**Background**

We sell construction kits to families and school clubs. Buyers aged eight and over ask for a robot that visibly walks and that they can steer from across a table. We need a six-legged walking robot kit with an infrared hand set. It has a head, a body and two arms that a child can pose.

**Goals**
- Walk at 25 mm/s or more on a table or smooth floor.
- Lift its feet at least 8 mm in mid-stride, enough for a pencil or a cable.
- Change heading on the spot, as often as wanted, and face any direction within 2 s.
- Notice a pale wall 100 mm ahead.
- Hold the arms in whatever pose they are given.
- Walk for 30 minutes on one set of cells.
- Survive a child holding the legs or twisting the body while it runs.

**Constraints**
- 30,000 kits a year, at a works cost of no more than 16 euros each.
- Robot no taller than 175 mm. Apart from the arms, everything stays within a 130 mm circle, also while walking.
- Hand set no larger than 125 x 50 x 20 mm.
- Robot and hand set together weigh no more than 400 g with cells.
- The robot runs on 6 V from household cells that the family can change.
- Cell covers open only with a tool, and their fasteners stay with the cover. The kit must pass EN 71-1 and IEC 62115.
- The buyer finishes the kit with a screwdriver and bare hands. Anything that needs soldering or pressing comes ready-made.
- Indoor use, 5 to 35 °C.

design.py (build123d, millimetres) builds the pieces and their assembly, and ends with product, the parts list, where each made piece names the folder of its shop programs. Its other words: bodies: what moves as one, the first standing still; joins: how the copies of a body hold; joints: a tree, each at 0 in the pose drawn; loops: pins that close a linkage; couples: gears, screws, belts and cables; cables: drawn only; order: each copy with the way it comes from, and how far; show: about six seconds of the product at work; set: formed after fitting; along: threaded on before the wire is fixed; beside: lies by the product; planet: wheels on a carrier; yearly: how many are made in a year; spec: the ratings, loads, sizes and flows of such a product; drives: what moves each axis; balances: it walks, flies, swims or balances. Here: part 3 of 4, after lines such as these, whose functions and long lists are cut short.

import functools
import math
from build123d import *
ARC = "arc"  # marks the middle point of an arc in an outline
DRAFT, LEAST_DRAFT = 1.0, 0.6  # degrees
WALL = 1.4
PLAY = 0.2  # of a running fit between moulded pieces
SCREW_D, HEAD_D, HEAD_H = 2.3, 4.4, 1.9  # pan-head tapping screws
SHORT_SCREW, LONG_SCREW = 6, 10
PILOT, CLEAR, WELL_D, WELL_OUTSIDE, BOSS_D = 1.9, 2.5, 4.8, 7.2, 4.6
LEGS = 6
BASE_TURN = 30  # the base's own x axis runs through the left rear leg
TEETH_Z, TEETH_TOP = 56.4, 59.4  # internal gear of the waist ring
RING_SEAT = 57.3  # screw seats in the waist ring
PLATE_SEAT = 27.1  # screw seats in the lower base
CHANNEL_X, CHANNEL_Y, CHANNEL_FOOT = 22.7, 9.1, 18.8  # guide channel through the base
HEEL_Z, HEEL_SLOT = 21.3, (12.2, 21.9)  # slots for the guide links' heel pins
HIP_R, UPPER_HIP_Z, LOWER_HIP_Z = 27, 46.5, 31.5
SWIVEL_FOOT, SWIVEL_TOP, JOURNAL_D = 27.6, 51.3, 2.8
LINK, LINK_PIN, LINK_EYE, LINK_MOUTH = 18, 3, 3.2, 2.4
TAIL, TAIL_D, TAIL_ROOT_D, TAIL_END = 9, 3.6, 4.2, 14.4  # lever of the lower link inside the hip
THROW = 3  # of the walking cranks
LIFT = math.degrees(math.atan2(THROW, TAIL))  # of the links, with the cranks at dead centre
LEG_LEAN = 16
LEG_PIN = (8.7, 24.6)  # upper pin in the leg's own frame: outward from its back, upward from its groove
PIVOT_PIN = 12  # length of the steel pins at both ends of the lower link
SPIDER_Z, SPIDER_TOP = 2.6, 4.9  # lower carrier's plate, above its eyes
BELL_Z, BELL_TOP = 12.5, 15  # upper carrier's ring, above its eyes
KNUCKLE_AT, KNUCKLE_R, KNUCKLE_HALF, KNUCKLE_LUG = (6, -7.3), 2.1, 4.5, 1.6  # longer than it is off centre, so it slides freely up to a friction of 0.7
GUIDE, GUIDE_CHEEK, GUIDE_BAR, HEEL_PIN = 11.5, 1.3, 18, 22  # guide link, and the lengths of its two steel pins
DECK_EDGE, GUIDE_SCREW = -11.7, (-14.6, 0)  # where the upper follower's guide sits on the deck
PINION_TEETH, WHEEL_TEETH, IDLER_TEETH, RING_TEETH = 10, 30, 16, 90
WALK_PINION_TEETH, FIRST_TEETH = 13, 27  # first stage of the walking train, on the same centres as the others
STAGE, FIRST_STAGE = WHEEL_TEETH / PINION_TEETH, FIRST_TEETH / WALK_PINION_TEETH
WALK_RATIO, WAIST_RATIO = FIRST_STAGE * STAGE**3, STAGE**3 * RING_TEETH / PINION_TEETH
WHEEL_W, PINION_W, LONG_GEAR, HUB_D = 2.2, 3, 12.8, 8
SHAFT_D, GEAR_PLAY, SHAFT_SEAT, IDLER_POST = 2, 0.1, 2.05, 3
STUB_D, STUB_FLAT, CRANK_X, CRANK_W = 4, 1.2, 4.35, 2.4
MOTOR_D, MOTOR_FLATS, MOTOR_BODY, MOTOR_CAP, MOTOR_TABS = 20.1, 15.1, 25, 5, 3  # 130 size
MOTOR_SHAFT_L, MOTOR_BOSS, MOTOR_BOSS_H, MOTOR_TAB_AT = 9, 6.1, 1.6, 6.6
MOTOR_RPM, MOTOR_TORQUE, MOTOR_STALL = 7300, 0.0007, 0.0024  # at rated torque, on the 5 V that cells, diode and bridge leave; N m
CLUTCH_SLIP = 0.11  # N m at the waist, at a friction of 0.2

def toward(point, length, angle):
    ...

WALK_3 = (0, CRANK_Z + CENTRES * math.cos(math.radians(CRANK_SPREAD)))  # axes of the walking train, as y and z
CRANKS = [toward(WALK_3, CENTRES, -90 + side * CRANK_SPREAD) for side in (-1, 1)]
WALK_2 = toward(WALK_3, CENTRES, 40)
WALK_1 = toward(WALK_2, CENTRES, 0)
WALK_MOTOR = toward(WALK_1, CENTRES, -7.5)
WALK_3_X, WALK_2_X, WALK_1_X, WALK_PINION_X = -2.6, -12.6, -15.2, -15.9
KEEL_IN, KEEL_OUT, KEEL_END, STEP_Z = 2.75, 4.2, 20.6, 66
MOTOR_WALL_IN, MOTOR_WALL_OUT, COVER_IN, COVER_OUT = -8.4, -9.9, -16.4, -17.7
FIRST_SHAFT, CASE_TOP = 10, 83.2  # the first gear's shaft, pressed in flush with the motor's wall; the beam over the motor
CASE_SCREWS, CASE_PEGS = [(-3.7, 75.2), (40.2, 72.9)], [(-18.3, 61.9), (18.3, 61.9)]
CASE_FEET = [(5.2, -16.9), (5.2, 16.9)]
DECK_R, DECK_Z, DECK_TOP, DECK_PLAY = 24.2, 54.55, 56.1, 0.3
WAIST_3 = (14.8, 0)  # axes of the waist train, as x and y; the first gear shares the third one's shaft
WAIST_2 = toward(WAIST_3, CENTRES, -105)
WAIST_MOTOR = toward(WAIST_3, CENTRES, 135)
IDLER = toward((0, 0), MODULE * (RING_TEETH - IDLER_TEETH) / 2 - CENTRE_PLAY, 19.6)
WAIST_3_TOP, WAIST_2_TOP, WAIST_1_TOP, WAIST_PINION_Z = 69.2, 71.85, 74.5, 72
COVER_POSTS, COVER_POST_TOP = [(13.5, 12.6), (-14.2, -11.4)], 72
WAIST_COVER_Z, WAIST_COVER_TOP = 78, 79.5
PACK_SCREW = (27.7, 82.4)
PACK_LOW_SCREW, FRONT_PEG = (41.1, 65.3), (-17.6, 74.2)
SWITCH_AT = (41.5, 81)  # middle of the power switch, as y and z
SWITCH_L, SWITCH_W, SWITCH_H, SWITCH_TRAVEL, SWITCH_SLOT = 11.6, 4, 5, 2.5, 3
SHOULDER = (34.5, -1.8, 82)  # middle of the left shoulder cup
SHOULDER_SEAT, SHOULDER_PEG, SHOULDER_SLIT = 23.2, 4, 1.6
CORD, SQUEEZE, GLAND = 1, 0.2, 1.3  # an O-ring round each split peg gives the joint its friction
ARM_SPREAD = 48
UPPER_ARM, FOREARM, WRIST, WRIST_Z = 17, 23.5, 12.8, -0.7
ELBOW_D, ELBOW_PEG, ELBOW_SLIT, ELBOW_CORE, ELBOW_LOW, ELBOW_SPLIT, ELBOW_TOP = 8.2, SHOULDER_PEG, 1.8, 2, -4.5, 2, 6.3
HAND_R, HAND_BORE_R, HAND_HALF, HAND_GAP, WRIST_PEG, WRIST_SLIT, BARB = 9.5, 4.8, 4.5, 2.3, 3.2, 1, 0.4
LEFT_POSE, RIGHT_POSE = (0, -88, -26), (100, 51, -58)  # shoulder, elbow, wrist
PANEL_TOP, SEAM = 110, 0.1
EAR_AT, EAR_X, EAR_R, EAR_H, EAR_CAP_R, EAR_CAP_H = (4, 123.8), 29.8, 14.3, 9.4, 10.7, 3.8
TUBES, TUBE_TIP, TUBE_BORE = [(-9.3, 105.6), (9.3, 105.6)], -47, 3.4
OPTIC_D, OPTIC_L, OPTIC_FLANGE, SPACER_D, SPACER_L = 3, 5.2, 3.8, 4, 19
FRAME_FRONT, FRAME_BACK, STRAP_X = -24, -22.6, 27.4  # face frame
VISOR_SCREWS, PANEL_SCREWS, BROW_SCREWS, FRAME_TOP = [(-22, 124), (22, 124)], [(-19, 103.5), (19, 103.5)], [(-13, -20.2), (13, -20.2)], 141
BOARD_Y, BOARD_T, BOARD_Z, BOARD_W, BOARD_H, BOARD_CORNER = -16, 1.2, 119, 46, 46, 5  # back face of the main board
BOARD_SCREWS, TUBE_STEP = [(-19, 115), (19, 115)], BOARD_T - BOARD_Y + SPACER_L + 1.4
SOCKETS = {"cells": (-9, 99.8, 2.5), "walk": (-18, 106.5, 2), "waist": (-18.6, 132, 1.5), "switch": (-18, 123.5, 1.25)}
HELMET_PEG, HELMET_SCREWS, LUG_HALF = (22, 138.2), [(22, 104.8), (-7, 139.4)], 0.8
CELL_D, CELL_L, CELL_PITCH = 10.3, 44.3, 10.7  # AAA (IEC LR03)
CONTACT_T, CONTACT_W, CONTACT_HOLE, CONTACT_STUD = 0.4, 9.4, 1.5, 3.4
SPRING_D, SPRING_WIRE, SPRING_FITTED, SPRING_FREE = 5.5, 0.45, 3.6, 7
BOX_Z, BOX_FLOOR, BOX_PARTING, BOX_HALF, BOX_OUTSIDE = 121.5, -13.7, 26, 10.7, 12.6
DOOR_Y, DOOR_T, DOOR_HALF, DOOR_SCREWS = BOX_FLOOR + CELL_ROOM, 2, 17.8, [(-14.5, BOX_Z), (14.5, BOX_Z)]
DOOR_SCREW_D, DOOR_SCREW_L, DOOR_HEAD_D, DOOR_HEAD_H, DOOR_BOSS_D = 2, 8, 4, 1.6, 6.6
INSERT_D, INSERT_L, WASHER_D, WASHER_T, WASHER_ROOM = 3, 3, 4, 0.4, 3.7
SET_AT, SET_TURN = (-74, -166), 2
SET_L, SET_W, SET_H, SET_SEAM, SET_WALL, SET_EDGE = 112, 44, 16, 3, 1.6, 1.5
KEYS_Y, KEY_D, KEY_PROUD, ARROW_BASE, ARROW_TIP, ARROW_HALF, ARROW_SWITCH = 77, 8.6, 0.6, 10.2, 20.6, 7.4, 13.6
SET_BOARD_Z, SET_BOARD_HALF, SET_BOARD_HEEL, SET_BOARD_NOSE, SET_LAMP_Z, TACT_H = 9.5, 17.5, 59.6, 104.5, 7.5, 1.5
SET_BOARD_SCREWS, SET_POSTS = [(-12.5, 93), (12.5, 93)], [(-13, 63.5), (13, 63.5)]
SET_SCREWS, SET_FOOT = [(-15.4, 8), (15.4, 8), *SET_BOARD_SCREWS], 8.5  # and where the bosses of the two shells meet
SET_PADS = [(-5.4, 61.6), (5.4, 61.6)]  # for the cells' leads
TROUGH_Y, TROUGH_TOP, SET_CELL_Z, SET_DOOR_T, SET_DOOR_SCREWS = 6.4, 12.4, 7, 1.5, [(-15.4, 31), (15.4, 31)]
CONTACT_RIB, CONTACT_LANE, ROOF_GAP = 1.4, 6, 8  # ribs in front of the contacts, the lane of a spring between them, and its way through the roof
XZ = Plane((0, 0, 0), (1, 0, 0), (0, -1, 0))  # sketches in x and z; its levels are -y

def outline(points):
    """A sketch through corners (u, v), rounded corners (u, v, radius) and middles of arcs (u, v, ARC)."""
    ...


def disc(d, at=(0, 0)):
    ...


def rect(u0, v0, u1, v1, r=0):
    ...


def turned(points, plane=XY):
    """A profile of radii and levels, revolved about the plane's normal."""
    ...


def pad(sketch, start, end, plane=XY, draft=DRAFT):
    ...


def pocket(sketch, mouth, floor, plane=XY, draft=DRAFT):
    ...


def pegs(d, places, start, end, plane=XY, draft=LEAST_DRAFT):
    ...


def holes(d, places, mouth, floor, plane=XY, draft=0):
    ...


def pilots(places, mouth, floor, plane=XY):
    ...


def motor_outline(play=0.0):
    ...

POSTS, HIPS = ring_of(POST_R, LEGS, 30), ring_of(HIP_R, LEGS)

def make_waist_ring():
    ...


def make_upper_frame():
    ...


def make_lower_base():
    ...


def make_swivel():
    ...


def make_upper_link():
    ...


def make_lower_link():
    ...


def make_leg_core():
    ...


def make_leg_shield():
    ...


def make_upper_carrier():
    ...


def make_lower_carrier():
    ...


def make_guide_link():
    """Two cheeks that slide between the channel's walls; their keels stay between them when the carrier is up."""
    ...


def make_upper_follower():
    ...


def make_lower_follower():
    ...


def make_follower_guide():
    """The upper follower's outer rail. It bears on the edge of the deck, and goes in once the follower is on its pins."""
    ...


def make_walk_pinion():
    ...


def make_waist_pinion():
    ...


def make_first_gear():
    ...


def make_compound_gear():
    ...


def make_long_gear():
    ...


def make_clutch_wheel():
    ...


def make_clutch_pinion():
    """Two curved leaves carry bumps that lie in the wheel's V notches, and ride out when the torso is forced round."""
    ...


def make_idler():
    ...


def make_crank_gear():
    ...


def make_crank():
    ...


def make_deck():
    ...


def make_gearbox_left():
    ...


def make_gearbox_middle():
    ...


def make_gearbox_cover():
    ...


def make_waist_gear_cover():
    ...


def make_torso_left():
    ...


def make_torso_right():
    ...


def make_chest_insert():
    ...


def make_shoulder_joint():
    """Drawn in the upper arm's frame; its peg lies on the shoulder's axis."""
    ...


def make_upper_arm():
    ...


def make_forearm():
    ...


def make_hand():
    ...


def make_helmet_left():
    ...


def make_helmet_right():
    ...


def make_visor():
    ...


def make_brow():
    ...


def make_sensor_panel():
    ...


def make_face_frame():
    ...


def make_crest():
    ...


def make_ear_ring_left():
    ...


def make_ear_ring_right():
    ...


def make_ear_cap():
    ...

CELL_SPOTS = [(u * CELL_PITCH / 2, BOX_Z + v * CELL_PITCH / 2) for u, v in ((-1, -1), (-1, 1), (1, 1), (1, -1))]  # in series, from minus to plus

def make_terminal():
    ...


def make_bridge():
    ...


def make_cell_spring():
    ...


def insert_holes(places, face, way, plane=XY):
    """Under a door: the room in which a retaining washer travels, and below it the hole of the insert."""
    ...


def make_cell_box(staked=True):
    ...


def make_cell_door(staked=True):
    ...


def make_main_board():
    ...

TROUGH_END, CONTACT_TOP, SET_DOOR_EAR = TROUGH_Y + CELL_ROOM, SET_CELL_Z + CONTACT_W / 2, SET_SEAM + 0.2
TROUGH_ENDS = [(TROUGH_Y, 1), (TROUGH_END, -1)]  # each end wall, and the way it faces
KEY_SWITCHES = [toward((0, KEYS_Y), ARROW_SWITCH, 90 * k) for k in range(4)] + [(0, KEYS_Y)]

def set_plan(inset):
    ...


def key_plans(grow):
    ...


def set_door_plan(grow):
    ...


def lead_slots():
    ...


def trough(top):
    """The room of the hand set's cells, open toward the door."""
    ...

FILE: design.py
def make_set_top():
    roof, board_top = SET_H - SET_WALL, SET_BOARD_Z + BOARD_T
    with BuildPart() as top:
        pad(set_plan(0), SET_SEAM, SET_H)
        fillet(top.faces().sort_by(Axis.Z)[-1].edges(), SET_EDGE)
        pocket(set_plan(SET_WALL), SET_SEAM, roof)
        pegs(BOSS_D, SET_SCREWS, roof, SET_FOOT)
        pegs(BOSS_D, SET_POSTS, roof, board_top)
        for x, y in SET_BOARD_SCREWS:  # ribs that hold the board down
            pad(rect(x - 3.1, y - 0.5, x + 3.1, y + 0.5), roof, board_top, draft=LEAST_DRAFT)
        for end, way in TROUGH_ENDS:  # ribs that shut the contacts into their grooves
            pad(rect(-BOX_HALF + 0.7, end - way * 0.4, BOX_HALF - 0.7, end + way * 0.7), roof, CONTACT_TOP + 0.1, draft=LEAST_DRAFT)
        pilots(SET_SCREWS, SET_FOOT, roof + 0.4)
        pilots(SET_POSTS, board_top, roof + 0.4)
        for key in key_plans(0.15):
            pocket(key, roof, SET_H, draft=0)
        holes(TUBE_BORE, [(0, SET_LAMP_Z)], -SET_L - 1, -SET_L + 3, XZ)
    return top.part


def make_set_bottom():
    seat, roof, half = SET_DOOR_T + 1.3, TROUGH_TOP + 1.2, CONTACT_W / 2 + 0.15
    lanes = [-CELL_PITCH / 2, CELL_PITCH / 2]
    with BuildPart() as bottom:
        pad(set_plan(0), SET_SEAM, 0)
        fillet(bottom.faces().sort_by(Axis.Z)[0].edges(), SET_EDGE)
        pocket(set_plan(SET_WALL), SET_SEAM, SET_WALL)
        pad(set_door_plan(1.3), SET_DOOR_T, seat, draft=0)
        pad(rect(-BOX_HALF - 1.6, TROUGH_Y - 1.5, BOX_HALF + 1.6, TROUGH_END + 1.5, 1.5), SET_DOOR_T, roof, draft=LEAST_DRAFT)
        pegs(9.2, SET_DOOR_SCREWS, SET_DOOR_T, SET_DOOR_EAR + 1.2)
        for x, y in SET_DOOR_SCREWS:
            boss = disc(DOOR_BOSS_D, (x, y)) + rect(0.75 * x, y - DOOR_BOSS_D / 2, x, y + DOOR_BOSS_D / 2)
            pad(boss, SET_DOOR_EAR, SET_DOOR_EAR + WASHER_ROOM + INSERT_L + 2.2, draft=LEAST_DRAFT)
        pegs(WELL_OUTSIDE, SET_SCREWS, SET_DOOR_T, SET_FOOT)
        pegs(WELL_OUTSIDE, SET_BOARD_SCREWS, SET_DOOR_T, SET_BOARD_Z)
        pegs(BOSS_D - 1, SET_POSTS, SET_DOOR_T, SET_BOARD_Z)
        pegs(PILOT - PLAY, SET_POSTS, SET_BOARD_Z, SET_BOARD_Z + 3.5)
        pocket(set_door_plan(SEAM), 0, SET_DOOR_T, draft=0)
        holes(7.1, SET_DOOR_SCREWS, 0, SET_DOOR_EAR, draft=DRAFT)
        insert_holes(SET_DOOR_SCREWS, SET_DOOR_EAR, 1)
        add(trough(TROUGH_TOP), mode=Mode.SUBTRACT)
        for (end, way), grooves in zip(TROUGH_ENDS, ([(lanes[0] - half, lanes[1] + half)], [(x - half, x + half) for x in lanes])):
            back = end - way * 0.1  # the contacts drop in from above, and stand on the floors of their grooves; a wall parts plus from minus
            pocket(rect(-BOX_HALF - 0.2, end - way * 2, BOX_HALF + 0.2, end + way * ROOF_GAP), roof, CONTACT_TOP, draft=0)
            for x in lanes:
                pocket(rect(x - CONTACT_LANE / 2, back, x + CONTACT_LANE / 2, end + way * 2), CONTACT_TOP, SET_DOOR_T, draft=LEAST_DRAFT)
            for left, right in grooves:
                pocket(rect(left, back, right, end + way * (CONTACT_T + 0.2)), CONTACT_TOP, CONTACT_TOP - CONTACT_W, draft=LEAST_DRAFT)
        add(lead_slots(), mode=Mode.SUBTRACT)
        holes(BOSS_D + 0.1, SET_BOARD_SCREWS, SET_BOARD_Z, SET_FOOT)
        holes(WELL_D, SET_SCREWS, 0, SET_FOOT - WALL, draft=LEAST_DRAFT)
        holes(CLEAR, SET_SCREWS, SET_FOOT - WALL, SET_FOOT)
    return bottom.part


def make_set_door():
    with BuildPart() as door:
        pad(set_door_plan(0), 0, SET_DOOR_T, draft=0)
        pegs(6.7, SET_DOOR_SCREWS, SET_DOOR_T, SET_DOOR_EAR, draft=0)
        holes(DOOR_HEAD_D + 0.4, SET_DOOR_SCREWS, 0, SET_DOOR_EAR - WALL)
        holes(DOOR_SCREW_D + PLAY, SET_DOOR_SCREWS, 0, SET_DOOR_EAR)
    return door.part


def make_keypad():
    roof, board_top, half = SET_H - SET_WALL, SET_BOARD_Z + BOARD_T, ARROW_BASE + 0.2
    web = [(*toward((0, KEYS_Y), reach, 45 * k), 1.6) for k, reach in enumerate([ARROW_TIP + 0.1, half * math.sqrt(2) + 0.6] * 4)]
    with BuildPart() as keypad:
        pad(outline(web), roof, roof - 0.7, draft=0)
        for key in key_plans(0):
            pad(key, roof, SET_H + KEY_PROUD, draft=2)
        pegs(3, KEY_SWITCHES, roof - 0.7, board_top + TACT_H + 0.25, draft=3)
        pegs(2.6, [toward((0, KEYS_Y), 11, 45 + 90 * k) for k in range(4)], roof - 0.7, board_top, draft=3)  # feet on the board
    return keypad.part


def make_set_board():
    with BuildPart() as board:
        extrude(outline([(-SET_BOARD_HALF, SET_BOARD_HEEL, 2), (SET_BOARD_HALF, SET_BOARD_HEEL, 2), (SET_BOARD_HALF, SET_BOARD_NOSE, 7), (-SET_BOARD_HALF, SET_BOARD_NOSE, 7)]), BOARD_T)
        holes(BOSS_D + 0.1, SET_BOARD_SCREWS, 0, BOARD_T)
        holes(2, SET_POSTS, 0, BOARD_T)
    return board.part


# ================================================================ bought parts
def make_motor():
    with BuildPart() as motor:
        extrude(motor_outline(), MOTOR_CAP - MOTOR_BODY)
        fillet(motor.faces().sort_by(Axis.Z)[-1].edges(), 0.9)
        pad(motor_outline(-0.5), MOTOR_CAP - MOTOR_BODY, -MOTOR_BODY, draft=0)
        pegs(MOTOR_BOSS, [(0, 0)], -MOTOR_BODY - MOTOR_TABS / 2, MOTOR_BOSS_H, draft=0)
        for x in (-MOTOR_TAB_AT, MOTOR_TAB_AT):
            pad(rect(x - 0.2, -1, x + 0.2, 1), -MOTOR_BODY, -MOTOR_BODY - MOTOR_TABS, draft=0)
        holes(SHAFT_D + 0.04, [(0, 0)], MOTOR_BOSS_H, -2.6)
    return motor.part


def make_motor_shaft():
    with BuildPart() as shaft:
        pegs(SHAFT_D, [(0, 0)], -2.5, MOTOR_SHAFT_L, draft=0)
        chamfer(shaft.edges().group_by(Axis.Z)[-1], 0.2)
    return shaft.part


def make_shaft(length):
    with BuildPart() as shaft:
        extrude(disc(SHAFT_D), length)
        chamfer(shaft.edges().filter_by(GeomType.CIRCLE), 0.2)
    return shaft.part


def make_o_ring(bore):
    with BuildPart() as ring:
        Torus((bore + CORD) / 2, CORD / 2)
    return ring.part


def make_screw(length, flange=0):
    r, head = SCREW_D / 2, HEAD_D / 2
    rim = [(flange / 2, 0), (flange / 2, 0.5), (head, 0.5)] if flange else [(head, 0)]
    with BuildPart() as screw:
        add(turned([(0, -length), (0.25, -length), (r, 0.8 * SCREW_D - length), (r, 0), *rim, (head, 1.1), (1.45, HEAD_H), (0, HEAD_H)]))
        for u, v in ((1.1, 0.25), (0.25, 1.1)):  # cross recess
            pocket(rect(-u, -v, u, v), HEAD_H, 0.9, draft=0)
    return screw.part


def make_door_screw():
    r, head = DOOR_SCREW_D / 2, DOOR_HEAD_D / 2
    with BuildPart() as screw:
        add(turned([(0, -DOOR_SCREW_L), (r - 0.25, -DOOR_SCREW_L), (r, 0.25 - DOOR_SCREW_L), (r, 0), (head, 0), (head, 0.7), (1.2, DOOR_HEAD_H), (0, DOOR_HEAD_H)]))
        for u, v in ((1, 0.25), (0.25, 1)):  # cross recess
            pocket(rect(-u, -v, u, v), DOOR_HEAD_H, 0.7, draft=0)
    return screw.part


def make_sleeve(d, bore, length):
    with BuildPart() as sleeve:
        extrude(disc(d) - disc(bore), -length)
    return sleeve.part


def make_optic():
    """A 3 mm lamp or phototransistor on its spacer; the legs run inside the spacer"""
    r, flange, tip = OPTIC_D / 2, SPACER_L + 1, SPACER_L + OPTIC_L
    with BuildPart() as optic:
        add(turned([(0, 0), (SPACER_D / 2, 0), (SPACER_D / 2, SPACER_L), (OPTIC_FLANGE / 2, SPACER_L), (OPTIC_FLANGE / 2, flange), (r, flange),
                    (r, tip - r), (*toward((0, tip - r), r, 45), ARC), (0, tip)]))
    return optic.part


def make_cell():
    r, shoulder = CELL_D / 2, CELL_L - 1.2
    with BuildPart() as cell:
        add(turned([(0, 0), (r - 0.4, 0), (r, 0.5), (r, shoulder - 0.5), (r - 0.4, shoulder), (1.85, shoulder), (1.85, CELL_L), (0, CELL_L)]))
    return cell.part


def make_switch():
    with BuildPart() as switch:
        extrude(rect(0.2 - SWITCH_L / 2, 0.2 - SWITCH_W / 2, SWITCH_L / 2 - 0.2, SWITCH_W / 2 - 0.2), 0.8)
        pad(rect(-SWITCH_L / 2, -SWITCH_W / 2, SWITCH_L / 2, SWITCH_W / 2), 0.8, SWITCH_H, draft=0)
        pocket(rect(-SWITCH_TRAVEL, -1.1, SWITCH_TRAVEL, 1.1), SWITCH_H, SWITCH_H - 1, draft=0)
        for x in (-2.5, 0, 2.5):
            pad(rect(x - 0.3, -0.2, x + 0.3, 0.2), 0, -3.2, draft=0)
    return switch.part


def make_switch_lever():
    with BuildPart() as lever:
        pad(rect(-SWITCH_TRAVEL, -1, 0, 1), SWITCH_H - 0.95, SWITCH_H + 4, draft=0)
    return lever.part


# ================================================================ where the pieces stand
X, Y, Z = Vector(1, 0, 0), Vector(0, 1, 0), Vector(0, 0, 1)


def facing(origin, way, x_dir=None):
    """The place that puts a piece's z axis along the way."""
    return Plane(origin, x_dir=x_dir, z_dir=way).location


def spot(place, *point):
    return [round(v, 4) for v in (place * Pos(*point)).position]


def way_of(place, *vector):
    return [round(v, 6) for v in (place * Pos(*vector)).position - place.position]


def bearing(a, b):
    return math.degrees(math.atan2(b[1] - a[1], b[0] - a[0]))


def in_mesh(phase, teeth, at, other_teeth, other_at):
    """The angle at which a gear stands in mesh with one whose angle is known."""
    line = bearing(at, other_at)
    return line + 180 - (180 - teeth * (line - phase)) / other_teeth


def train(phase, meshes, axes):
    """Angles along a train, from its slow end: each pinion drives the wheel before it."""
    phases = [phase]
    for (wheel, pinion), at, other_at in zip(meshes, axes, axes[1:]):
        phases.append(in_mesh(phases[-1], wheel, at, pinion, other_at))
    return phases


BASE = Rot(0, 0, BASE_TURN)
SLOPES = [LIFT * (-1) ** k for k in range(LEGS)]  # the front leg's tripod stands, the other is lifted
HIP_PLACES = [Rot(0, 0, 360 * k / LEGS - 90) * Pos(HIP_R, 0, 0) for k in range(LEGS)]
UPPER_LINKS = [hip * Pos(0, 0, UPPER_HIP_Z) * Rot(0, slope, 0) for hip, slope in zip(HIP_PLACES, SLOPES)]
LOWER_LINKS = [hip * Pos(0, 0, LOWER_HIP_Z) * Rot(0, slope, 0) for hip, slope in zip(HIP_PLACES, SLOPES)]
LEG_PLACES = [link * Pos(LINK, 0, 0) * Rot(0, -slope - LEG_LEAN, 0) * Pos(-LEG_PIN[0], 0, -LEG_PIN[1]) for link, slope in zip(UPPER_LINKS, SLOPES)]
PIVOT_PINS = [link * facing((x, -PIVOT_PIN / 2, 0), Y) for x in (0, LINK) for link in LOWER_LINKS]
CARRIERS = [BASE * Pos(0, 0, LOWER_HIP_Z + THROW), BASE * Rot(0, 0, 180) * Pos(0, 0, LOWER_HIP_Z - THROW)]
GUIDES = [carrier * Pos(KNUCKLE_AT[0], 0, KNUCKLE_AT[1]) * Rot(0, 0, 180) * Rot(0, -math.degrees(math.asin((carrier.position.Z + KNUCKLE_AT[1] - HEEL_Z) / GUIDE)), 0) * Pos(-GUIDE, 0, 0) for carrier in CARRIERS]

MESH = (WHEEL_TEETH, PINION_TEETH)
WALK_AXES, WALK_MESHES = [CRANKS[0], WALK_3, WALK_2, WALK_1, WALK_MOTOR], [MESH, MESH, MESH, (FIRST_TEETH, WALK_PINION_TEETH)]
WALK_GEARS = [facing((x, *at), X, Y) * Rot(0, 0, phase) for x, at, phase in zip((0, WALK_3_X, WALK_2_X, WALK_1_X, WALK_PINION_X), WALK_AXES, train(-90, WALK_MESHES, WALK_AXES))]
WALK_PINION = WALK_GEARS[4] * Pos(0, 0, PINION_W) * Rot(180, 0, 0)
CRANK_GEARS = [facing((0, *at), X, Y) * Rot(0, 0, -90) for at in CRANKS]
CRANK_PLACES = [gear * Rot(0, turn, 0) * Pos(0, 0, CRANK_X) for gear in CRANK_GEARS for turn in (0, 180)]
WAIST_AXES, WAIST_MESHES = [IDLER, WAIST_3, WAIST_2, WAIST_3, WAIST_MOTOR], [(IDLER_TEETH, PINION_TEETH), MESH, MESH, MESH]
IDLER_PHASE = bearing((0, 0), IDLER) - RING_TEETH * (bearing((0, 0), IDLER) - BASE_TURN) / IDLER_TEETH
WAIST_GEARS = [Pos(*at, top) * Rot(0, 0, phase) * Rot(180, 0, 0)
               for top, at, phase in zip((TEETH_TOP, WAIST_3_TOP, WAIST_2_TOP, WAIST_1_TOP, WAIST_PINION_Z + PINION_W), WAIST_AXES, train(IDLER_PHASE, WAIST_MESHES, WAIST_AXES))]
MOTORS = [facing((MOTOR_WALL_IN, *WALK_MOTOR), -X, Y), facing((*WAIST_MOTOR, WAIST_COVER_TOP), -Z, Y)]
SWITCH = facing((0, SWITCH_AT[0] - SWITCH_H / 2, SWITCH_AT[1]), Y, -X)  # stands off; slid toward the wired end pin, it joins that to the middle one

SHOULDERS = [Pos(side * SHOULDER[0], *SHOULDER[1:]) * Rot(-pose[0], 0, 0) * Rot(0, 0, 90 - 90 * side) * Rot(0, 90 - ARM_SPREAD, 0) for side, pose in ((1, LEFT_POSE), (-1, RIGHT_POSE))]
ELBOWS = [arm * Pos(UPPER_ARM, 0, 0) * Rot(0, 0, pose[1]) for arm, pose in zip(SHOULDERS, (LEFT_POSE, RIGHT_POSE))]
WRISTS = [arm * Pos(WRIST, 0, WRIST_Z) * Rot(pose[2], 0, 0) for arm, pose in zip(ELBOWS, (LEFT_POSE, RIGHT_POSE))]
ARM_RINGS = [facing((side * (SHOULDER_SEAT - GLAND / 2), *SHOULDER[1:]), X) for side in (1, -1)] + [elbow * Pos(0, 0, ELBOW_SPLIT - GLAND / 2) for elbow in ELBOWS]
WRIST_RINGS = [wrist * facing((-GLAND / 2, 0, 0), X) for wrist in WRISTS]

HAND_SET = Pos(*SET_AT) * Rot(0, 0, SET_TURN)
SPRINGS = [facing((x, (BOX_FLOOR + CONTACT_T, DOOR_Y - CONTACT_T)[k % 2], z), Y * (-1) ** k) for k, (x, z) in enumerate(CELL_SPOTS)]
SPRINGS += [HAND_SET * facing((side * CELL_PITCH / 2, y, SET_CELL_Z), Y * side) for side, y in ((-1, TROUGH_END - CONTACT_T), (1, TROUGH_Y + CONTACT_T))]
TERMINALS = [facing((x, BOX_FLOOR, z), Y, X) for x, z in CELL_SPOTS[::3]] + [HAND_SET * facing((side * CELL_PITCH / 2, TROUGH_END, SET_CELL_Z), -Y, X) for side in (-1, 1)]
BRIDGES = [facing((0, BOX_FLOOR, CELL_SPOTS[1][1]), Y, X)] + [facing((x, DOOR_Y, BOX_Z), -Y, Z) for x, _ in CELL_SPOTS[1:3]] + [HAND_SET * facing((0, TROUGH_Y, SET_CELL_Z), Y, X)]
OPTICS = [facing((x, BOARD_Y - BOARD_T, z), -Y) for x, z in TUBES]

DOOR_SEATS = [facing((x, DOOR_Y + WALL, z), Y) for x, z in DOOR_SCREWS] + [HAND_SET * facing((*at, SET_DOOR_EAR - WALL), -Z) for at in SET_DOOR_SCREWS]
SHORT_SCREWS = {
    "ring": [BASE * Pos(*at, RING_SEAT) for at in POSTS[::2]],
    "base": [BASE * facing((*at, PLATE_SEAT), -Z) for at in POSTS],
    "feet": [facing((*at, DECK_TOP - WALL), -Z) for at in CASE_FEET],
    "guide": [Pos(*GUIDE_SCREW, DECK_TOP + WALL)],
    "waist cover": [Pos(*at, COVER_POST_TOP + WALL) for at in COVER_POSTS],
    "panel": [facing((x, FRAME_BACK, z), Y) for x, z in PANEL_SCREWS],
    "visor": [facing((x, FRAME_BACK, z), Y) for x, z in VISOR_SCREWS],
    "brow": [facing((*at, FRAME_TOP - WALL), -Z) for at in BROW_SCREWS],
    "ears": [facing((side * (EAR_X - WALL), *EAR_AT), -X * side) for side in (1, -1)],
    "board": [facing((x, BOARD_Y, z), Y) for x, z in BOARD_SCREWS],
    "set": [HAND_SET * facing((*at, SET_FOOT - WALL), -Z) for at in SET_SCREWS],
}
LONG_SCREWS = {
    "gearbox": [facing((MOTOR_WALL_OUT - WALL, *at), -X) for at in CASE_SCREWS],
    "torso": [facing((KEEL_OUT + WALL, *PACK_SCREW), X), facing((KEEL_IN - WALL, *PACK_LOW_SCREW), -X)],
    "helmet": [facing((-LUG_HALF - WALL, *at), -X) for at in HELMET_SCREWS],
}

if __name__ == "__main__":
    swivel, upper_link, lower_link, leg_core, leg_shield = make_swivel(), make_upper_link(), make_lower_link(), make_leg_core(), make_leg_shield()
    guide_link, crank, crank_gear, compound_gear = make_guide_link(), make_crank(), make_crank_gear(), make_compound_gear()
    motor, motor_shaft, arm_ring, wrist_ring = make_motor(), make_motor_shaft(), make_o_ring(SHOULDER_PEG), make_o_ring(round(WRIST_PEG))
    shoulder_joint, upper_arm, forearm, hand, ear_cap = make_shoulder_joint(), make_upper_arm(), make_forearm(), make_hand(), make_ear_cap()
    cell, cell_spring, terminal, bridge = make_cell(), make_cell_spring(), make_terminal(), make_bridge()
    short_screw, long_screw, pivot_pin = make_screw(SHORT_SCREW), make_screw(LONG_SCREW), make_shaft(PIVOT_PIN)
    guide_bar, heel_pin, optic = make_shaft(GUIDE_BAR), make_shaft(HEEL_PIN), make_optic()
    door_screw, insert, washer = make_door_screw(), make_sleeve(INSERT_D, DOOR_SCREW_D, INSERT_L), make_sleeve(WASHER_D, DOOR_SCREW_D - 0.08, WASHER_T)
    assembly = Compound(children=[
        BASE * make_upper_frame(),  # Upper frame-1
        BASE * make_waist_ring(),  # Waist ring-1
        BASE * make_lower_base(),  # Lower base-1
        *[hip * Pos(0, 0, LOWER_HIP_Z) * swivel for hip in HIP_PLACES],  # Swivel
        *[place * upper_link for place in UPPER_LINKS],  # Upper link
        *[place * lower_link for place in LOWER_LINKS],  # Lower link
        *[place * leg_core for place in LEG_PLACES],  # Leg core
        *[place * leg_shield for place in LEG_PLACES],  # Leg shield
        *[place * pivot_pin for place in PIVOT_PINS],  # Pivot pin
        CARRIERS[0] * make_upper_carrier(),  # Upper carrier-1
        CARRIERS[1] * make_lower_carrier(),  # Lower carrier-1
        *[place * guide_link for place in GUIDES],  # Guide link
        *[place * facing((GUIDE, -GUIDE_BAR / 2, 0), Y) * guide_bar for place in GUIDES],  # Guide bar
        *[place * facing((0, -HEEL_PIN / 2, 0), Y) * heel_pin for place in GUIDES],  # Heel pin
        Pos(0, 0, THROW) * make_upper_follower(),  # Upper follower-1
        Pos(0, 0, -THROW) * make_lower_follower(),  # Lower follower-1
        facing((0, 0, LOWER_HIP_Z - THROW + SPIDER_Z - 0.1), -Z) * make_screw(SHORT_SCREW, 7),  # Flange screw-1
        *[place * crank for place in CRANK_PLACES],  # Crank
        *[place * crank_gear for place in CRANK_GEARS],  # Crank gear
        *[place * compound_gear for place in (WALK_GEARS[1], WAIST_GEARS[2], WAIST_GEARS[3])],  # Compound gear
        WALK_GEARS[2] * make_long_gear(),  # Long gear-1
        WALK_GEARS[3] * make_first_gear(),  # First gear-1
        WALK_PINION * make_walk_pinion(),  # Walk pinion-1
        WAIST_GEARS[1] * make_clutch_wheel(),  # Clutch wheel-1
        WAIST_GEARS[1] * make_clutch_pinion(),  # Clutch pinion-1
        WAIST_GEARS[4] * make_waist_pinion(),  # Waist pinion-1
        WAIST_GEARS[0] * make_idler(),  # Idler-1
        *[place * motor for place in MOTORS],  # Motor
        *[place * motor_shaft for place in MOTORS],  # Motor shaft
        facing((-5, *WALK_3), X) * make_shaft(10),  # Shaft 10-1
        facing((MOTOR_WALL_IN, *WALK_1), -X) * make_shaft(FIRST_SHAFT),  # Shaft 10-2
        Pos(*WAIST_2, WAIST_COVER_Z - 16.1) * make_shaft(16),  # Shaft 16-1
        facing((COVER_OUT + 1, *WALK_2), X) * make_shaft(20),  # Shaft 20-1
        Pos(*WAIST_3, WAIST_COVER_Z - 24.1) * make_shaft(24),  # Shaft 24-1
        Pos() * make_deck(),  # Deck-1
        Pos() * make_follower_guide(),  # Follower guide-1
        Pos() * make_gearbox_left(),  # Gearbox left-1
        Pos() * make_gearbox_middle(),  # Gearbox middle-1
        Pos() * make_gearbox_cover(),  # Gearbox cover-1
        Pos() * make_waist_gear_cover(),  # Waist gear cover-1
        Pos() * make_torso_left(),  # Torso left-1
        Pos() * make_torso_right(),  # Torso right-1
        Pos() * make_chest_insert(),  # Chest insert-1
        SWITCH * make_switch(),  # Switch-1
        SWITCH * make_switch_lever(),  # Switch lever-1
        *[place * shoulder_joint for place in SHOULDERS],  # Shoulder joint
        *[place * upper_arm for place in SHOULDERS],  # Upper arm
        *[place * forearm for place in ELBOWS],  # Forearm
        *[place * hand for place in WRISTS],  # Hand
        *[place * arm_ring for place in ARM_RINGS],  # Arm O-ring
        *[place * wrist_ring for place in WRIST_RINGS],  # Wrist O-ring
        Pos() * make_helmet_left(),  # Helmet left-1
        Pos() * make_helmet_right(),  # Helmet right-1
        Pos() * make_visor(),  # Visor-1
        Pos() * make_brow(),  # Brow-1
        Pos() * make_sensor_panel(),  # Sensor panel-1
        Pos() * make_face_frame(),  # Face frame-1
        Pos() * make_crest(),  # Crest-1
        Pos() * make_ear_ring_left(),  # Ear ring left-1
        Pos() * make_ear_ring_right(),  # Ear ring right-1
        *[facing((side * (EAR_X + EAR_H - 2), *EAR_AT), X * side) * ear_cap for side in (1, -1)],  # Ear cap
        facing((0, BOARD_Y, BOARD_Z), -Y, X) * make_main_board(),  # Main board-1
        OPTICS[0] * optic,  # Sensor lamp-1
        OPTICS[1] * optic,  # Sensor eye-1
        Pos() * make_cell_box(),  # Cell box-1
        Pos() * make_cell_door(),  # Cell door-1
        *[place * terminal for place in TERMINALS],  # Terminal
        *[place * bridge for place in BRIDGES],  # Bridge
        *[place * cell_spring for place in SPRINGS],  # Cell spring
        *[place * Pos(0, 0, SPRING_FITTED) * cell for place in SPRINGS],  # Cell
        HAND_SET * make_set_top(),  # Hand set top-1
        HAND_SET * make_set_bottom(),  # Hand set bottom-1
        HAND_SET * make_set_door(),  # Hand set door-1
        HAND_SET * make_keypad(),  # Keypad-1
        HAND_SET * Pos(0, 0, SET_BOARD_Z) * make_set_board(),  # Hand set board-1
        *[place * door_screw for place in DOOR_SEATS],  # Door screw
        *[place * Pos(0, 0, WASHER_T + 0.15 - WALL - WASHER_ROOM) * washer for place in DOOR_SEATS],  # Retaining washer
        *[place * Pos(0, 0, -WALL - WASHER_ROOM) * insert for place in DOOR_SEATS],  # Insert
        *[place * short_screw for places in SHORT_SCREWS.values() for place in places],  # Short screw
        *[place * long_screw for places in LONG_SCREWS.values() for place in places],  # Long screw
    ])


# ================================================================ the product
def copies(name, *numbers):
    return [f"{name}-{n}" for n in numbers]


def screws(*uses):
    """The copies of the screws that serve these uses."""
    names = []
    for name, table in (("Short screw", SHORT_SCREWS), ("Long screw", LONG_SCREWS)):
        served = [use for use, places in table.items() for _ in places]
        names += [f"{name}-{n}" for n, use in enumerate(served, 1) if use in uses]
    return names


def made(material, finish, *names, **folders):
    return {name: {"folder": folders.get(name.replace(" ", "_"), name.lower().replace(" ", "_")), "material": material, "finish": finish} for name in names}


def hinge(name, on, place, axis=(0, 0, 1), at=(0, 0, 0), moves=None, **more):
    return {"name": name, "type": "hinge", "on": on, "moves": moves or name, "at": spot(place, *at), "axis": way_of(place, *axis), **more}


def put(names, way=None, travel=0, **more):
    step = {"put": names if isinstance(names, list) else [names], **more}
    return {**step, "from": list(way), "travel": travel} if way is not None else step


def group(name, steps, way=None, travel=0, **more):
    return [{"group": name, "steps": steps}, put(f"@{name}", way, travel, **more)]


def guided(k, carrier):
    """A carrier with its guide link; the bar is pressed in on the bench."""
    return [put(carrier), put(f"Guide link-{k + 1}", -Z, 12), put(f"Guide bar-{k + 1}", way_of(GUIDES[k], 0, 1, 0), GUIDE_BAR + 1)]


def leg(k):
    """A leg without its shield; both pins are pressed in on the bench, and then its tail goes into the carrier's eye."""
    steps = [put(f"Lower link-{k + 1}"), put(f"Swivel-{k + 1}", Z, 14), put(f"Pivot pin-{k + 1}", way_of(LOWER_LINKS[k], 0, 1, 0), 13),
             put(f"Upper link-{k + 1}", path=[way_of(UPPER_LINKS[k], 0, 0, -5), way_of(HIP_PLACES[k], 10, 0, 0)]),
             put(f"Leg core-{k + 1}", way_of(LEG_PLACES[k], 1, 0, 0), 15), put(f"Pivot pin-{k + 1 + LEGS}", way_of(LEG_PLACES[k], 0, 1, 0), 13)]
    return group(f"leg {k + 1}", steps, way_of(LOWER_LINKS[k], 1, 0, 0), 12)


def contact(plate, spring, way, travel):
    """A contact whose spring and lead are soldered to it before it meets any plastic."""
    return group(f"contact {spring}", [put(plate), put(f"Cell spring-{spring}", way_of(SPRINGS[spring - 1], 0, 0, 1), 5)], way, travel)


def captive(numbers, out):
    """A door's screws, and the washers that keep them in it."""
    return [put(copies("Door screw", *numbers), out, 12), put(copies("Retaining washer", *numbers), -out, 6)]


def helmet(k, side):
    """A helmet half with its ear."""
    out = X * (-1) ** k
    return [put(f"Helmet {side}-1"), put(f"Ear ring {side}-1", out, 10), put(f"Ear cap-{k + 1}", out, 12), put(screws("ears")[k], -out, 12)]


def lead(*points, body="torso", colour="red", place=Pos()):
    """A 1 mm lead through the points."""
    ways = [Vector(points[min(i + 1, len(points) - 1)]) - Vector(points[max(i - 1, 0)]) for i in range(len(points))]
    return {"d": 1, "finish": f"{colour} plastic", "through": [[body, spot(place, *p), way_of(place, *w.normalized())] for p, w in zip(points, ways)]}


def plug(socket, pin):
    """The last two points of a lead that ends in a plug on the main board."""
    x, z, pitch = SOCKETS[socket]
    return (x + pin * pitch / 2, BOARD_Y + 9, z), (x + pin * pitch / 2, BOARD_Y + 0.5, z)


LEG_NUMBERS, SHAFTS = range(1, LEGS + 1), (10, 16, 20, 24)
SIDES = list(enumerate(("left", "right")))
DOOR_PARTS = ("Door screw", "Retaining washer", "Insert")
SET_COPIES = ["Hand set top-1", "Hand set bottom-1", "Hand set door-1", "Keypad-1", "Hand set board-1", "Bridge-4", *copies("Terminal", 3, 4), *copies("Cell spring", 5, 6),
              *copies("Cell", 5, 6), *screws("set"), *[f"{name}-{n}" for name in DOOR_PARTS for n in (3, 4)]]
MOTOR = {"bought": "small brushed DC motor 130, 6 V, 12500 rpm", "material": "steel", "finish": "zinc steel"}
POWER_SWITCH = {"bought": "slide switch SPDT, 11.6 x 4, 2.5 mm travel, lever 4"}
OPTIC = {"material": "PA6", "finish": "black plastic", "grams": 0.35}
WHITE, BLACK, GEAR = "#f4f4f4 plastic", "#1b1b1e plastic", "#e9e6dc plastic"
WALK_EFFICIENCY, WAIST_EFFICIENCY = 0.65, 0.6
SHOULDER_RANGES, ELBOW_BEND = [{"range": [-16, 307]}, {}], 112
PIN_Y = SWITCH_AT[0] - SWITCH_H / 2 - 3
TAB_X, TAB_Z = MOTOR_WALL_IN + MOTOR_BODY + MOTOR_TABS - 0.5, WAIST_COVER_TOP + MOTOR_BODY + MOTOR_TABS - 0.5

product = {
    "name": "Six-legged walking robot kit with infrared hand set",
    "yearly": 30000,
    "pieces": {
        **made("ABS", WHITE, "Leg shield", "Torso left", "Torso right", "Upper arm", "Forearm", "Helmet left", "Helmet right", "Face frame", "Crest", "Ear cap",
               "Hand set top", "Hand set bottom", "Hand set door"),
        **made("ABS", BLACK, "Upper frame", "Waist ring", "Lower base", "Leg core", "Gearbox left", "Gearbox middle", "Gearbox cover",
               "Waist gear cover", "Follower guide", "Chest insert", "Hand"),
        "Cell box": {"folder": "cell_box", "material": "ABS", "finish": BLACK, "set": True},
        "Cell door": {"folder": "cell_door", "material": "ABS", "finish": WHITE, "set": True},
        **made("ABS", "#3a3942 plastic", "Ear ring left", "Ear ring right", "Sensor panel"),
        **made("ABS", "#a6a6a8 plastic", "Brow"),
        **made("PC", "#141416 plastic", "Visor"),  # smoked
        **made("acetal (POM)", BLACK, "Swivel", "Upper link", "Lower link", "Upper carrier", "Lower carrier", "Guide link", "Upper follower", "Lower follower", "Deck", "Shoulder joint"),
        **made("acetal (POM)", GEAR, "Crank", "Crank gear", "Compound gear", "Long gear", "First gear", "Walk pinion", "Waist pinion", "Clutch wheel", "Clutch pinion", "Idler"),
        **made("silicone", "black rubber", "Keypad"),
        **made("steel DC01", "nickel", "Terminal", "Bridge"),
        **made("spring steel", "nickel", "Cell spring"),
        **made("FR4", "green plastic", "Main board", "Hand set board"),
        "Motor": {**MOTOR, "grams": 16.6},
        "Motor shaft": {**MOTOR, "grams": 0.27},
        "Switch": {**POWER_SWITCH, "material": "steel", "finish": "zinc steel", "grams": 0.51},
        "Switch lever": {**POWER_SWITCH, "material": "PA6", "finish": "black plastic", "grams": 0.04},
        "Cell": {"bought": "CELL AAA", "grams": 11.5},
        **{f"Shaft {length}": {"bought": f"ISO2338 {SHAFT_D}x{length}"} for length in SHAFTS},
        "Guide bar": {"bought": f"ISO2338 {SHAFT_D}x{GUIDE_BAR}"},
        "Heel pin": {"bought": f"ISO2338 {SHAFT_D}x{HEEL_PIN}"},
        "Sensor lamp": {"bought": "infrared LED 3 mm, 940 nm, 100 mA, on a black spacer 4 x 19", **OPTIC},
        "Sensor eye": {"bought": "phototransistor SFH 309 FA, 3 mm, on a black spacer 4 x 19", **OPTIC},
        "Door screw": {"bought": f"ISO7045 M{DOOR_SCREW_D}x{DOOR_SCREW_L}"},
        "Insert": {"bought": f"INSERT M{DOOR_SCREW_D}x{INSERT_L}"},
        "Retaining washer": {"bought": "push-on retaining washer for M2, 4 x 0.4, nylon", "material": "PA6", "finish": "white plastic", "grams": 0.004},
        "Pivot pin": {"bought": f"centre-grooved pin {SHAFT_D} x {PIVOT_PIN}, ISO 8742", "material": "steel", "finish": "blackened steel", "grams": 0.29},
        "Arm O-ring": {"bought": f"ORING {SHOULDER_PEG}x{CORD}"},
        "Wrist O-ring": {"bought": f"ORING {round(WRIST_PEG)}x{CORD}"},
        "Short screw": {"bought": f"TAPPING {SCREW_D}x{SHORT_SCREW}"},
        "Long screw": {"bought": f"TAPPING {SCREW_D}x{LONG_SCREW}"},
        "Flange screw": {"bought": "flange-head tapping screw 2.3 x 6, flange 7", "material": "steel", "finish": "zinc steel", "grams": 0.45,
                         "threads": [{"male": True, "d": SCREW_D, "pitch": -1, "from": [0, 0, 0], "to": [0, 0, -SHORT_SCREW]}]},
    },
    "bodies": {
        "base": ["Upper frame-1", "Waist ring-1", "Lower base-1", *screws("ring", "base"), *SET_COPIES],
        "torso": ["Deck-1", "Follower guide-1", "Shaft 10-2", "Gearbox left-1", "Gearbox middle-1", "Gearbox cover-1", "Waist gear cover-1", "Torso left-1", "Torso right-1", "Chest insert-1", "Switch-1",
                  *copies("Motor", 1, 2), *[f"Shaft {length}-1" for length in SHAFTS], "Helmet left-1", "Helmet right-1", "Visor-1", "Brow-1", "Sensor panel-1",
                  "Face frame-1", "Crest-1", "Ear ring left-1", "Ear ring right-1", *copies("Ear cap", 1, 2), "Main board-1", "Cell box-1", "Cell door-1", *copies("Terminal", 1, 2),
                  *copies("Bridge", 1, 2, 3), *copies("Cell spring", 1, 2, 3, 4), *copies("Cell", 1, 2, 3, 4), *copies("Arm O-ring", 1, 2),
                  "Sensor lamp-1", "Sensor eye-1", *[f"{name}-{n}" for name in DOOR_PARTS for n in (1, 2)],
                  *screws("feet", "guide", "waist cover", "panel", "visor", "brow", "ears", "board", "gearbox", "torso", "helmet")],
        "front crank": ["Crank gear-1", *copies("Crank", 1, 2)],
        "rear crank": ["Crank gear-2", *copies("Crank", 3, 4)],
        "walk gear 3": ["Compound gear-1"], "walk gear 2": ["Long gear-1"], "walk gear 1": ["First gear-1"], "walk rotor": ["Walk pinion-1", "Motor shaft-1"],
        "idler": ["Idler-1"], "waist gear 2": ["Compound gear-2"], "waist gear 1": ["Compound gear-3"], "waist rotor": ["Waist pinion-1", "Motor shaft-2"],
        "waist gear 3": ["Clutch wheel-1", "Clutch pinion-1"],
        "upper follower": ["Upper follower-1"], "lower follower": ["Lower follower-1", "Flange screw-1"],
        "upper carrier": ["Upper carrier-1"], "lower carrier": ["Lower carrier-1"],
        **{f"{level} guide": [f"Guide link-{n}", f"Guide bar-{n}", f"Heel pin-{n}"] for n, level in ((1, "upper"), (2, "lower"))},
        **{f"swivel {n}": [f"Swivel-{n}", f"Pivot pin-{n}"] for n in LEG_NUMBERS},
        **{f"{name.lower()} {n}": [f"{name}-{n}"] for name in ("Upper link", "Lower link") for n in LEG_NUMBERS},
        **{f"leg {n}": [f"Leg core-{n}", f"Leg shield-{n}", f"Pivot pin-{n + LEGS}"] for n in LEG_NUMBERS},
        **{f"{side} upper arm": [f"Shoulder joint-{k + 1}", f"Upper arm-{k + 1}", f"Arm O-ring-{k + 3}"] for k, side in SIDES},
        **{f"{side} forearm": [f"Forearm-{k + 1}", f"Wrist O-ring-{k + 1}"] for k, side in SIDES},
        **{f"{side} hand": [f"Hand-{k + 1}"] for k, side in SIDES},
        "switch lever": ["Switch lever-1"],
    },
    "joins": [
        *[[f"Crank-{n}", f"Crank gear-{(n + 1) // 2}", "press"] for n in (1, 2, 3, 4)],
        ["Walk pinion-1", "Motor shaft-1", "press"], ["Waist pinion-1", "Motor shaft-2", "press"],
        ["Gearbox middle-1", "Gearbox left-1", "press"], ["Shaft 10-2", "Gearbox middle-1", "press"], ["Motor-2", "Waist gear cover-1", "snap"],
        *[[f"Leg shield-{n}", f"Leg core-{n}", "snap"] for n in LEG_NUMBERS],
        *[[f"Pivot pin-{n + more}", f"{piece}-{n}", "press"] for more, piece in ((0, "Swivel"), (LEGS, "Leg core")) for n in LEG_NUMBERS],
        *[[f"Upper link-{n}", f"{other}-{n}", "snap"] for other in ("Swivel", "Leg core") for n in LEG_NUMBERS],
        ["Upper carrier-1", "Upper follower-1", "snap"],
        *[[f"{pin}-{n}", f"Guide link-{n}", "press"] for pin in ("Guide bar", "Heel pin") for n in (1, 2)],
        *[[optic, "Main board-1", "solder"] for optic in ("Sensor lamp-1", "Sensor eye-1")],
        *[[f"Retaining washer-{n}", f"Door screw-{n}", "press"] for n in (1, 2, 3, 4)],
        *[[f"Insert-{n}", "Cell box-1" if n < 3 else "Hand set bottom-1", "press"] for n in (1, 2, 3, 4)],
        *[[f"Shoulder joint-{k + 1}", f"Torso {side}-1", "snap"] for k, side in SIDES],
        *[[f"{a}-{n}", f"{b}-{n}", "snap"] for a, b in (("Upper arm", "Shoulder joint"), ("Forearm", "Upper arm"), ("Hand", "Forearm")) for n in (1, 2)],
        *[["Cell box-1", plate, "stake"] for plate in ("Terminal-1", "Terminal-2", "Bridge-1")],
        *[["Cell door-1", plate, "stake"] for plate in copies("Bridge", 2, 3)],
        *[[f"Cell spring-{n}", plate, "solder"] for n, plate in enumerate(("Terminal-1", "Bridge-2", "Bridge-1", "Bridge-3", "Terminal-3", "Bridge-4"), 1)],
    ],
    "joints": [
        hinge("waist", "base", Pos(0, 0, DECK_Z), moves="torso"),
        hinge("walk", "torso", CRANK_GEARS[0], moves="front crank"),
        hinge("rear crank", "torso", CRANK_GEARS[1]),
        *[hinge(name, "torso", place) for name, place in zip(("walk gear 3", "walk gear 2", "walk gear 1", "walk rotor"), WALK_GEARS[1:])],
        *[hinge(name, "torso", place, (0, 0, -1)) for name, place in zip(("idler", "waist gear 3", "waist gear 2", "waist gear 1", "waist rotor"), WAIST_GEARS)],
        *[hinge(f"{level} follower", "front crank", place, at=(THROW, 0, CRANK_W + 1)) for level, place in (("lower", CRANK_PLACES[0]), ("upper", CRANK_PLACES[1]))],
        *[hinge(f"{level} carrier", f"{level} follower", place, at=(0, 0, z)) for level, place, z in zip(("upper", "lower"), CARRIERS, (BELL_TOP - 1, SPIDER_TOP - 1))],
        *[{"name": f"{level} guide", "type": "turn-slide", "on": f"{level} carrier", "moves": f"{level} guide", "at": spot(place, GUIDE, 0, 0), "axis": way_of(place, 0, 1, 0),
           "range": [-THROW - 0.2, THROW + 0.2]} for level, place in zip(("upper", "lower"), GUIDES)],
        *[joint for n, hip, upper, lower, slope in zip(LEG_NUMBERS, HIP_PLACES, UPPER_LINKS, LOWER_LINKS, SLOPES) for joint in (
            hinge(f"swing {n}", "base", hip, at=(0, 0, SWIVEL_TOP), moves=f"swivel {n}", range=[-21, 21]),
            hinge(f"lift {n}", f"swivel {n}", upper, (0, 1, 0), moves=f"upper link {n}", range=[-21 - slope, 21 - slope]),
            hinge(f"lever {n}", f"swivel {n}", lower, (0, 1, 0), moves=f"lower link {n}", range=[-21 - slope, 21 - slope]),
            hinge(f"knee {n}", f"upper link {n}", upper, (0, 1, 0), (LINK, 0, 0), moves=f"leg {n}", range=[slope - 21, slope + 21]))],
        *[joint for (k, side), pose in zip(SIDES, (LEFT_POSE, RIGHT_POSE)) for joint in (
            hinge(f"{side} shoulder", "torso", Pos((-1) ** k * SHOULDER_SEAT, *SHOULDER[1:]), (-1, 0, 0), moves=f"{side} upper arm", **SHOULDER_RANGES[k],
                  holds_by=[f"Arm O-ring-{k + 1}", f"Shoulder joint-{k + 1}"]),
            hinge(f"{side} elbow", f"{side} upper arm", ELBOWS[k], moves=f"{side} forearm", range=[-ELBOW_BEND - pose[1], ELBOW_BEND - pose[1]],
                  after={f"{side} shoulder": -pose[0]}, holds_by=[f"Arm O-ring-{k + 3}", f"Forearm-{k + 1}"]),
            hinge(f"{side} wrist", f"{side} forearm", WRISTS[k], (1, 0, 0), moves=f"{side} hand", holds_by=[f"Wrist O-ring-{k + 1}", f"Hand-{k + 1}"]))],
        {"name": "power", "type": "slide", "on": "torso", "moves": "switch lever", "at": spot(SWITCH, 0, 0, SWITCH_H), "axis": [-1, 0, 0], "range": [0, SWITCH_TRAVEL]},
    ],
    "loops": [
        *[{"between": [f"{level} follower", "rear crank"], "at": spot(place, THROW, 0, CRANK_W + 1), "axis": [1, 0, 0]} for level, place in (("lower", CRANK_PLACES[2]), ("upper", CRANK_PLACES[3]))],
        *[{"between": ["base", f"{level} guide"], "type": "slot", "at": spot(place, 0, side * (CHANNEL_Y + 0.6), 0), "axis": way_of(place, 0, 1, 0), "along": way_of(BASE, 1, 0, 0)}
          for level, place in zip(("upper", "lower"), GUIDES) for side in (-1, 1)],
        *[loop for n, link in zip(LEG_NUMBERS, LOWER_LINKS) for loop in (
            {"between": [f"lower link {n}", f"leg {n}"], "at": spot(link, LINK, 0, 0), "axis": way_of(link, 0, 1, 0)},
            {"between": [f"lower link {n}", ("lower carrier", "upper carrier")[n % 2]], "type": "slot", "at": spot(link, -math.hypot(TAIL, THROW), 0, 0),
             "axis": way_of(link, 0, 1, 0), "along": way_of(link, 1, 0, 0)})],
    ],
    "couples": [
        {"follows": "walk gear 3", "drive": "walk", "ratio": -STAGE, "between": ["Compound gear-1", "Crank gear-1"]},
        {"follows": "rear crank", "drive": "walk gear 3", "ratio": -1 / STAGE, "between": ["Crank gear-2", "Compound gear-1"]},
        {"follows": "walk gear 2", "drive": "walk gear 3", "ratio": -STAGE, "between": ["Long gear-1", "Compound gear-1"]},
        {"follows": "walk gear 1", "drive": "walk gear 2", "ratio": -STAGE, "between": ["First gear-1", "Long gear-1"]},
        {"follows": "walk rotor", "drive": "walk gear 1", "ratio": -FIRST_STAGE, "between": ["Walk pinion-1", "First gear-1"]},
        {"follows": "idler", "drive": "waist", "ratio": -RING_TEETH / IDLER_TEETH, "between": ["Idler-1", "Waist ring-1"], "planet": True},
        {"follows": "waist gear 3", "drive": "idler", "ratio": -IDLER_TEETH / PINION_TEETH, "between": ["Clutch pinion-1", "Idler-1"]},
        {"follows": "waist gear 2", "drive": "waist gear 3", "ratio": -STAGE, "between": ["Compound gear-2", "Clutch wheel-1"]},
        {"follows": "waist gear 1", "drive": "waist gear 2", "ratio": -STAGE, "between": ["Compound gear-3", "Compound gear-2"]},
        {"follows": "waist rotor", "drive": "waist gear 1", "ratio": -STAGE, "between": ["Waist pinion-1", "Compound gear-3"]},
    ],
    "drives": [{"joint": joint, "by": [f"Motor-{n}", f"Motor shaft-{n}"], "rated": round(MOTOR_TORQUE * ratio * share, 3), "peak": round(peak, 3), "speed": round(6 * MOTOR_RPM / ratio)}
               for joint, n, ratio, share, peak in (("walk", 1, WALK_RATIO, WALK_EFFICIENCY, MOTOR_STALL * WALK_RATIO * WALK_EFFICIENCY), ("waist", 2, WAIST_RATIO, WAIST_EFFICIENCY, CLUTCH_SLIP))],
    "balances": True,  # it walks; it also stands on either tripod without power
    "beside": ["Hand set bottom-1"],
    # Rails. 6 V, 0.45 A running and 0.7 A with a motor stalled: four AAA cells, plug J1, a diode, a 0.75 A resettable fuse and MOSFET Q3; it feeds two bridges of four 1.5 A transistors with flyback diodes.
    # 3.3 V, 60 mA and pulses of 55 mA: AMS1117 on the main board; it feeds the ATtiny84, the infrared receiver, the two tubes' optics, the eye lamps and the sounder.
    # Walking motor: bridge Q10 to Q13, fuse F10, plug J2. Waist motor: bridge Q20 to Q23, fuse F20, plug J3. The slide switch, on plug J4, works the gate of Q3 and so cuts everything.
    # Stall: the controller reads both bridges' current on shunt R30 and switches them off; behind it, each motor's resettable fuse holds 0.25 A and trips at 0.5 A.
    # Obstacle sensor: Q4 pulses the lamp, and the controller takes the difference of two readings; a white wall at 150 mm gives about 0.15 V. Its two parts are soldered to the board.
    # Hand set, 3 V, 60 mA peak: two AAA cells, through a diode and a 0.2 A resettable fuse on its board. Its leads are soldered to the board in the open bottom shell.
    "cables": [
        *[lead((TAB_X, WALK_MOTOR[0] + pin * MOTOR_TAB_AT, WALK_MOTOR[1]), (TAB_X, 21.5 + 2 * pin, 76), (17.4 - 0.7 * pin, 17.4 + pin, 81), (14.7 - 0.7 * pin, 16 + 0.55 * pin, 86),
               (14.7 - 0.7 * pin, 16 + 0.55 * pin, 91.5), (10, 20 + pin, 97), (0, 20 + pin, 98), (-12 - pin, 11, 101), *plug("walk", -pin), colour=colour) for pin, colour in ((-1, "blue"), (1, "yellow"))],
        *[lead((WAIST_MOTOR[0], WAIST_MOTOR[1] + pin * MOTOR_TAB_AT, TAB_Z), (-3, 5 + 4 * pin, TAB_Z), (-13, 5 + pin, TAB_Z + 0.5), (-19 - pin, 5, 115), (-19 - pin, 2, 128), *plug("waist", -pin),
               colour=colour) for pin, colour in ((-1, "green"), (1, "orange"))],
        *[lead((x, BOX_FLOOR - 0.5, z - 3), (x, BOX_FLOOR - 0.7, 109), (x - 1, -9, 105), (x / 2 - 5, -3.5, 103), *plug("cells", pin), colour=colour)
          for (x, z), pin, colour in zip(CELL_SPOTS[::3], (-1, 1), ("black", "red"))],
        *[lead((x, PIN_Y, SWITCH_AT[1]), (x, 31, 79.1), (x, 24, 79.1), (x - 1.8, 19, 82.8), (x - 2.4, 10, 86), (x - 6, 3, 96), (pin - 14.5, 0, 106), (pin - 16, -1, 118), *plug("switch", pin), colour="white")
          for x, pin in ((-SWITCH_TRAVEL, -1), (0, 1))],
        *[lead((side * CELL_PITCH / 2, TROUGH_END + 0.4, SET_CELL_Z + 3.6), (x, TROUGH_END + 3, 12.2), (x, y, SET_BOARD_Z + BOARD_T + 0.4), body="base", colour=colour, place=HAND_SET)
          for side, (x, y), colour in zip((-1, 1), SET_PADS, ("black", "red"))],
    ],
    "order": [  # gears, rails, eyes and guides are greased as they go in
        put("Upper frame-1"), put("Deck-1", Z, 10), put("Waist ring-1", Z, 25), put(screws("ring"), Z, 12),
        *group("gearbox", [
            put("Gearbox middle-1"), put(copies("Shaft 10", 1, 2), X, 14), put("Compound gear-1", X, 12), put(copies("Crank gear", 1, 2), X, 14),
            put(["Motor-1", "Motor shaft-1"], X, 14), put("Walk pinion-1", -X, 7), put("Gearbox left-1", X, 30),
            put(copies("Crank", 1, 3), X, 5), put(copies("Crank", 2, 4), -X, 5), put("Lower follower-1", X, 5)], Z, 40),
        put(screws("feet"), -Z, 10),
        put("Upper follower-1", path=[[-2.3, 0, 0], [0, 0, -40]]),
        put("Follower guide-1", path=[[0, 0, 4.2], [-0.8, 0, 0], [0, 0, 30]]), put(screws("guide"), Z, 12),
        put("Long gear-1", -X, 16), put("Shaft 20-1", -X, 24), put("First gear-1", -X, 10),
        put("Gearbox cover-1", path=[[-8.8, 0, 0], [0, 0, 35]]), put(screws("gearbox"), -X, 20),
        put(["Shaft 24-1", "Shaft 16-1"], Z, 20), put("Idler-1", Z, 30), put("Clutch pinion-1", Z, 30), put("Clutch wheel-1", Z, 20), put("Compound gear-2", Z, 20), put("Compound gear-3", Z, 20),
        put("Waist gear cover-1", Z, 15), put(screws("waist cover"), Z, 35),
        *group("waist motor", [put(["Motor-2", "Motor shaft-2"]), put("Waist pinion-1", -Z, 8)], Z, 35),
        *group("running gear", [
            *guided(0, "Upper carrier-1"), *group("lower carrier", guided(1, "Lower carrier-1"), path=[way_of(BASE, -7, 0, 0), [0, 0, -20]]),
            *[step for k in range(LEGS) for step in leg(k)]], -Z, 40),
        put("Flange screw-1", -Z, 15), put("Lower base-1", -Z, 30), put(screws("base"), -Z, 15),
        *[put(f"Heel pin-{k + 1}", way_of(place, 0, 1, 0), HEEL_PIN + 1) for k, place in enumerate(GUIDES)],
        *[put(f"Leg shield-{n}", way_of(place, 1, 0, 0), 20) for n, place in zip(LEG_NUMBERS, LEG_PLACES)],
        *group("left half", [put("Torso left-1"), put(["Switch-1", "Switch lever-1"], -X, 14), put("Chest insert-1", -X, 14)], X, 45),
        put("Torso right-1", -X, 40), put(screws("torso")[0], X, 30), put(screws("torso")[1], -X, 35),

        *group("left head", [
            *helmet(0, "left"),
            *group("face", [put("Face frame-1"), put("Sensor panel-1", -Y, 10), put(screws("panel"), Y, 10), put("Visor-1", -Y, 15), put(screws("visor"), Y, 10),
                            put("Brow-1", Z, 12), put(screws("brow"), -Z, 8),
                            *group("main board", [put("Main board-1"), put(["Sensor lamp-1", "Sensor eye-1"], -Y, 5)], Y, 28), put(screws("board"), Y, 10)], -X, 45),
            put("Crest-1", -X, 25),
            *group("cell box", [put("Cell box-1"), put(copies("Insert", 1, 2), Y, 10), *contact("Terminal-1", 1, Y, 55), put("Terminal-2", Y, 55), *contact("Bridge-1", 3, Y, 55)],
                   path=[[-2, 0, 0], [0, 5, 0], [-25, 0, 0]])], path=[[8, 0, 0], [0, 0, 30]]),
        *group("right head", helmet(1, "right"), -X, 45), put(screws("helmet"), -X, 40),
        put(copies("Cell", 1, 2, 3, 4), Y, 55),
        *group("cell door", [put("Cell door-1"), *contact("Bridge-2", 2, -Y, 5), *contact("Bridge-3", 4, -Y, 5), *captive((1, 2), Y)], Y, 12),
        put("Arm O-ring-1", X, 8), put("Arm O-ring-2", -X, 8),
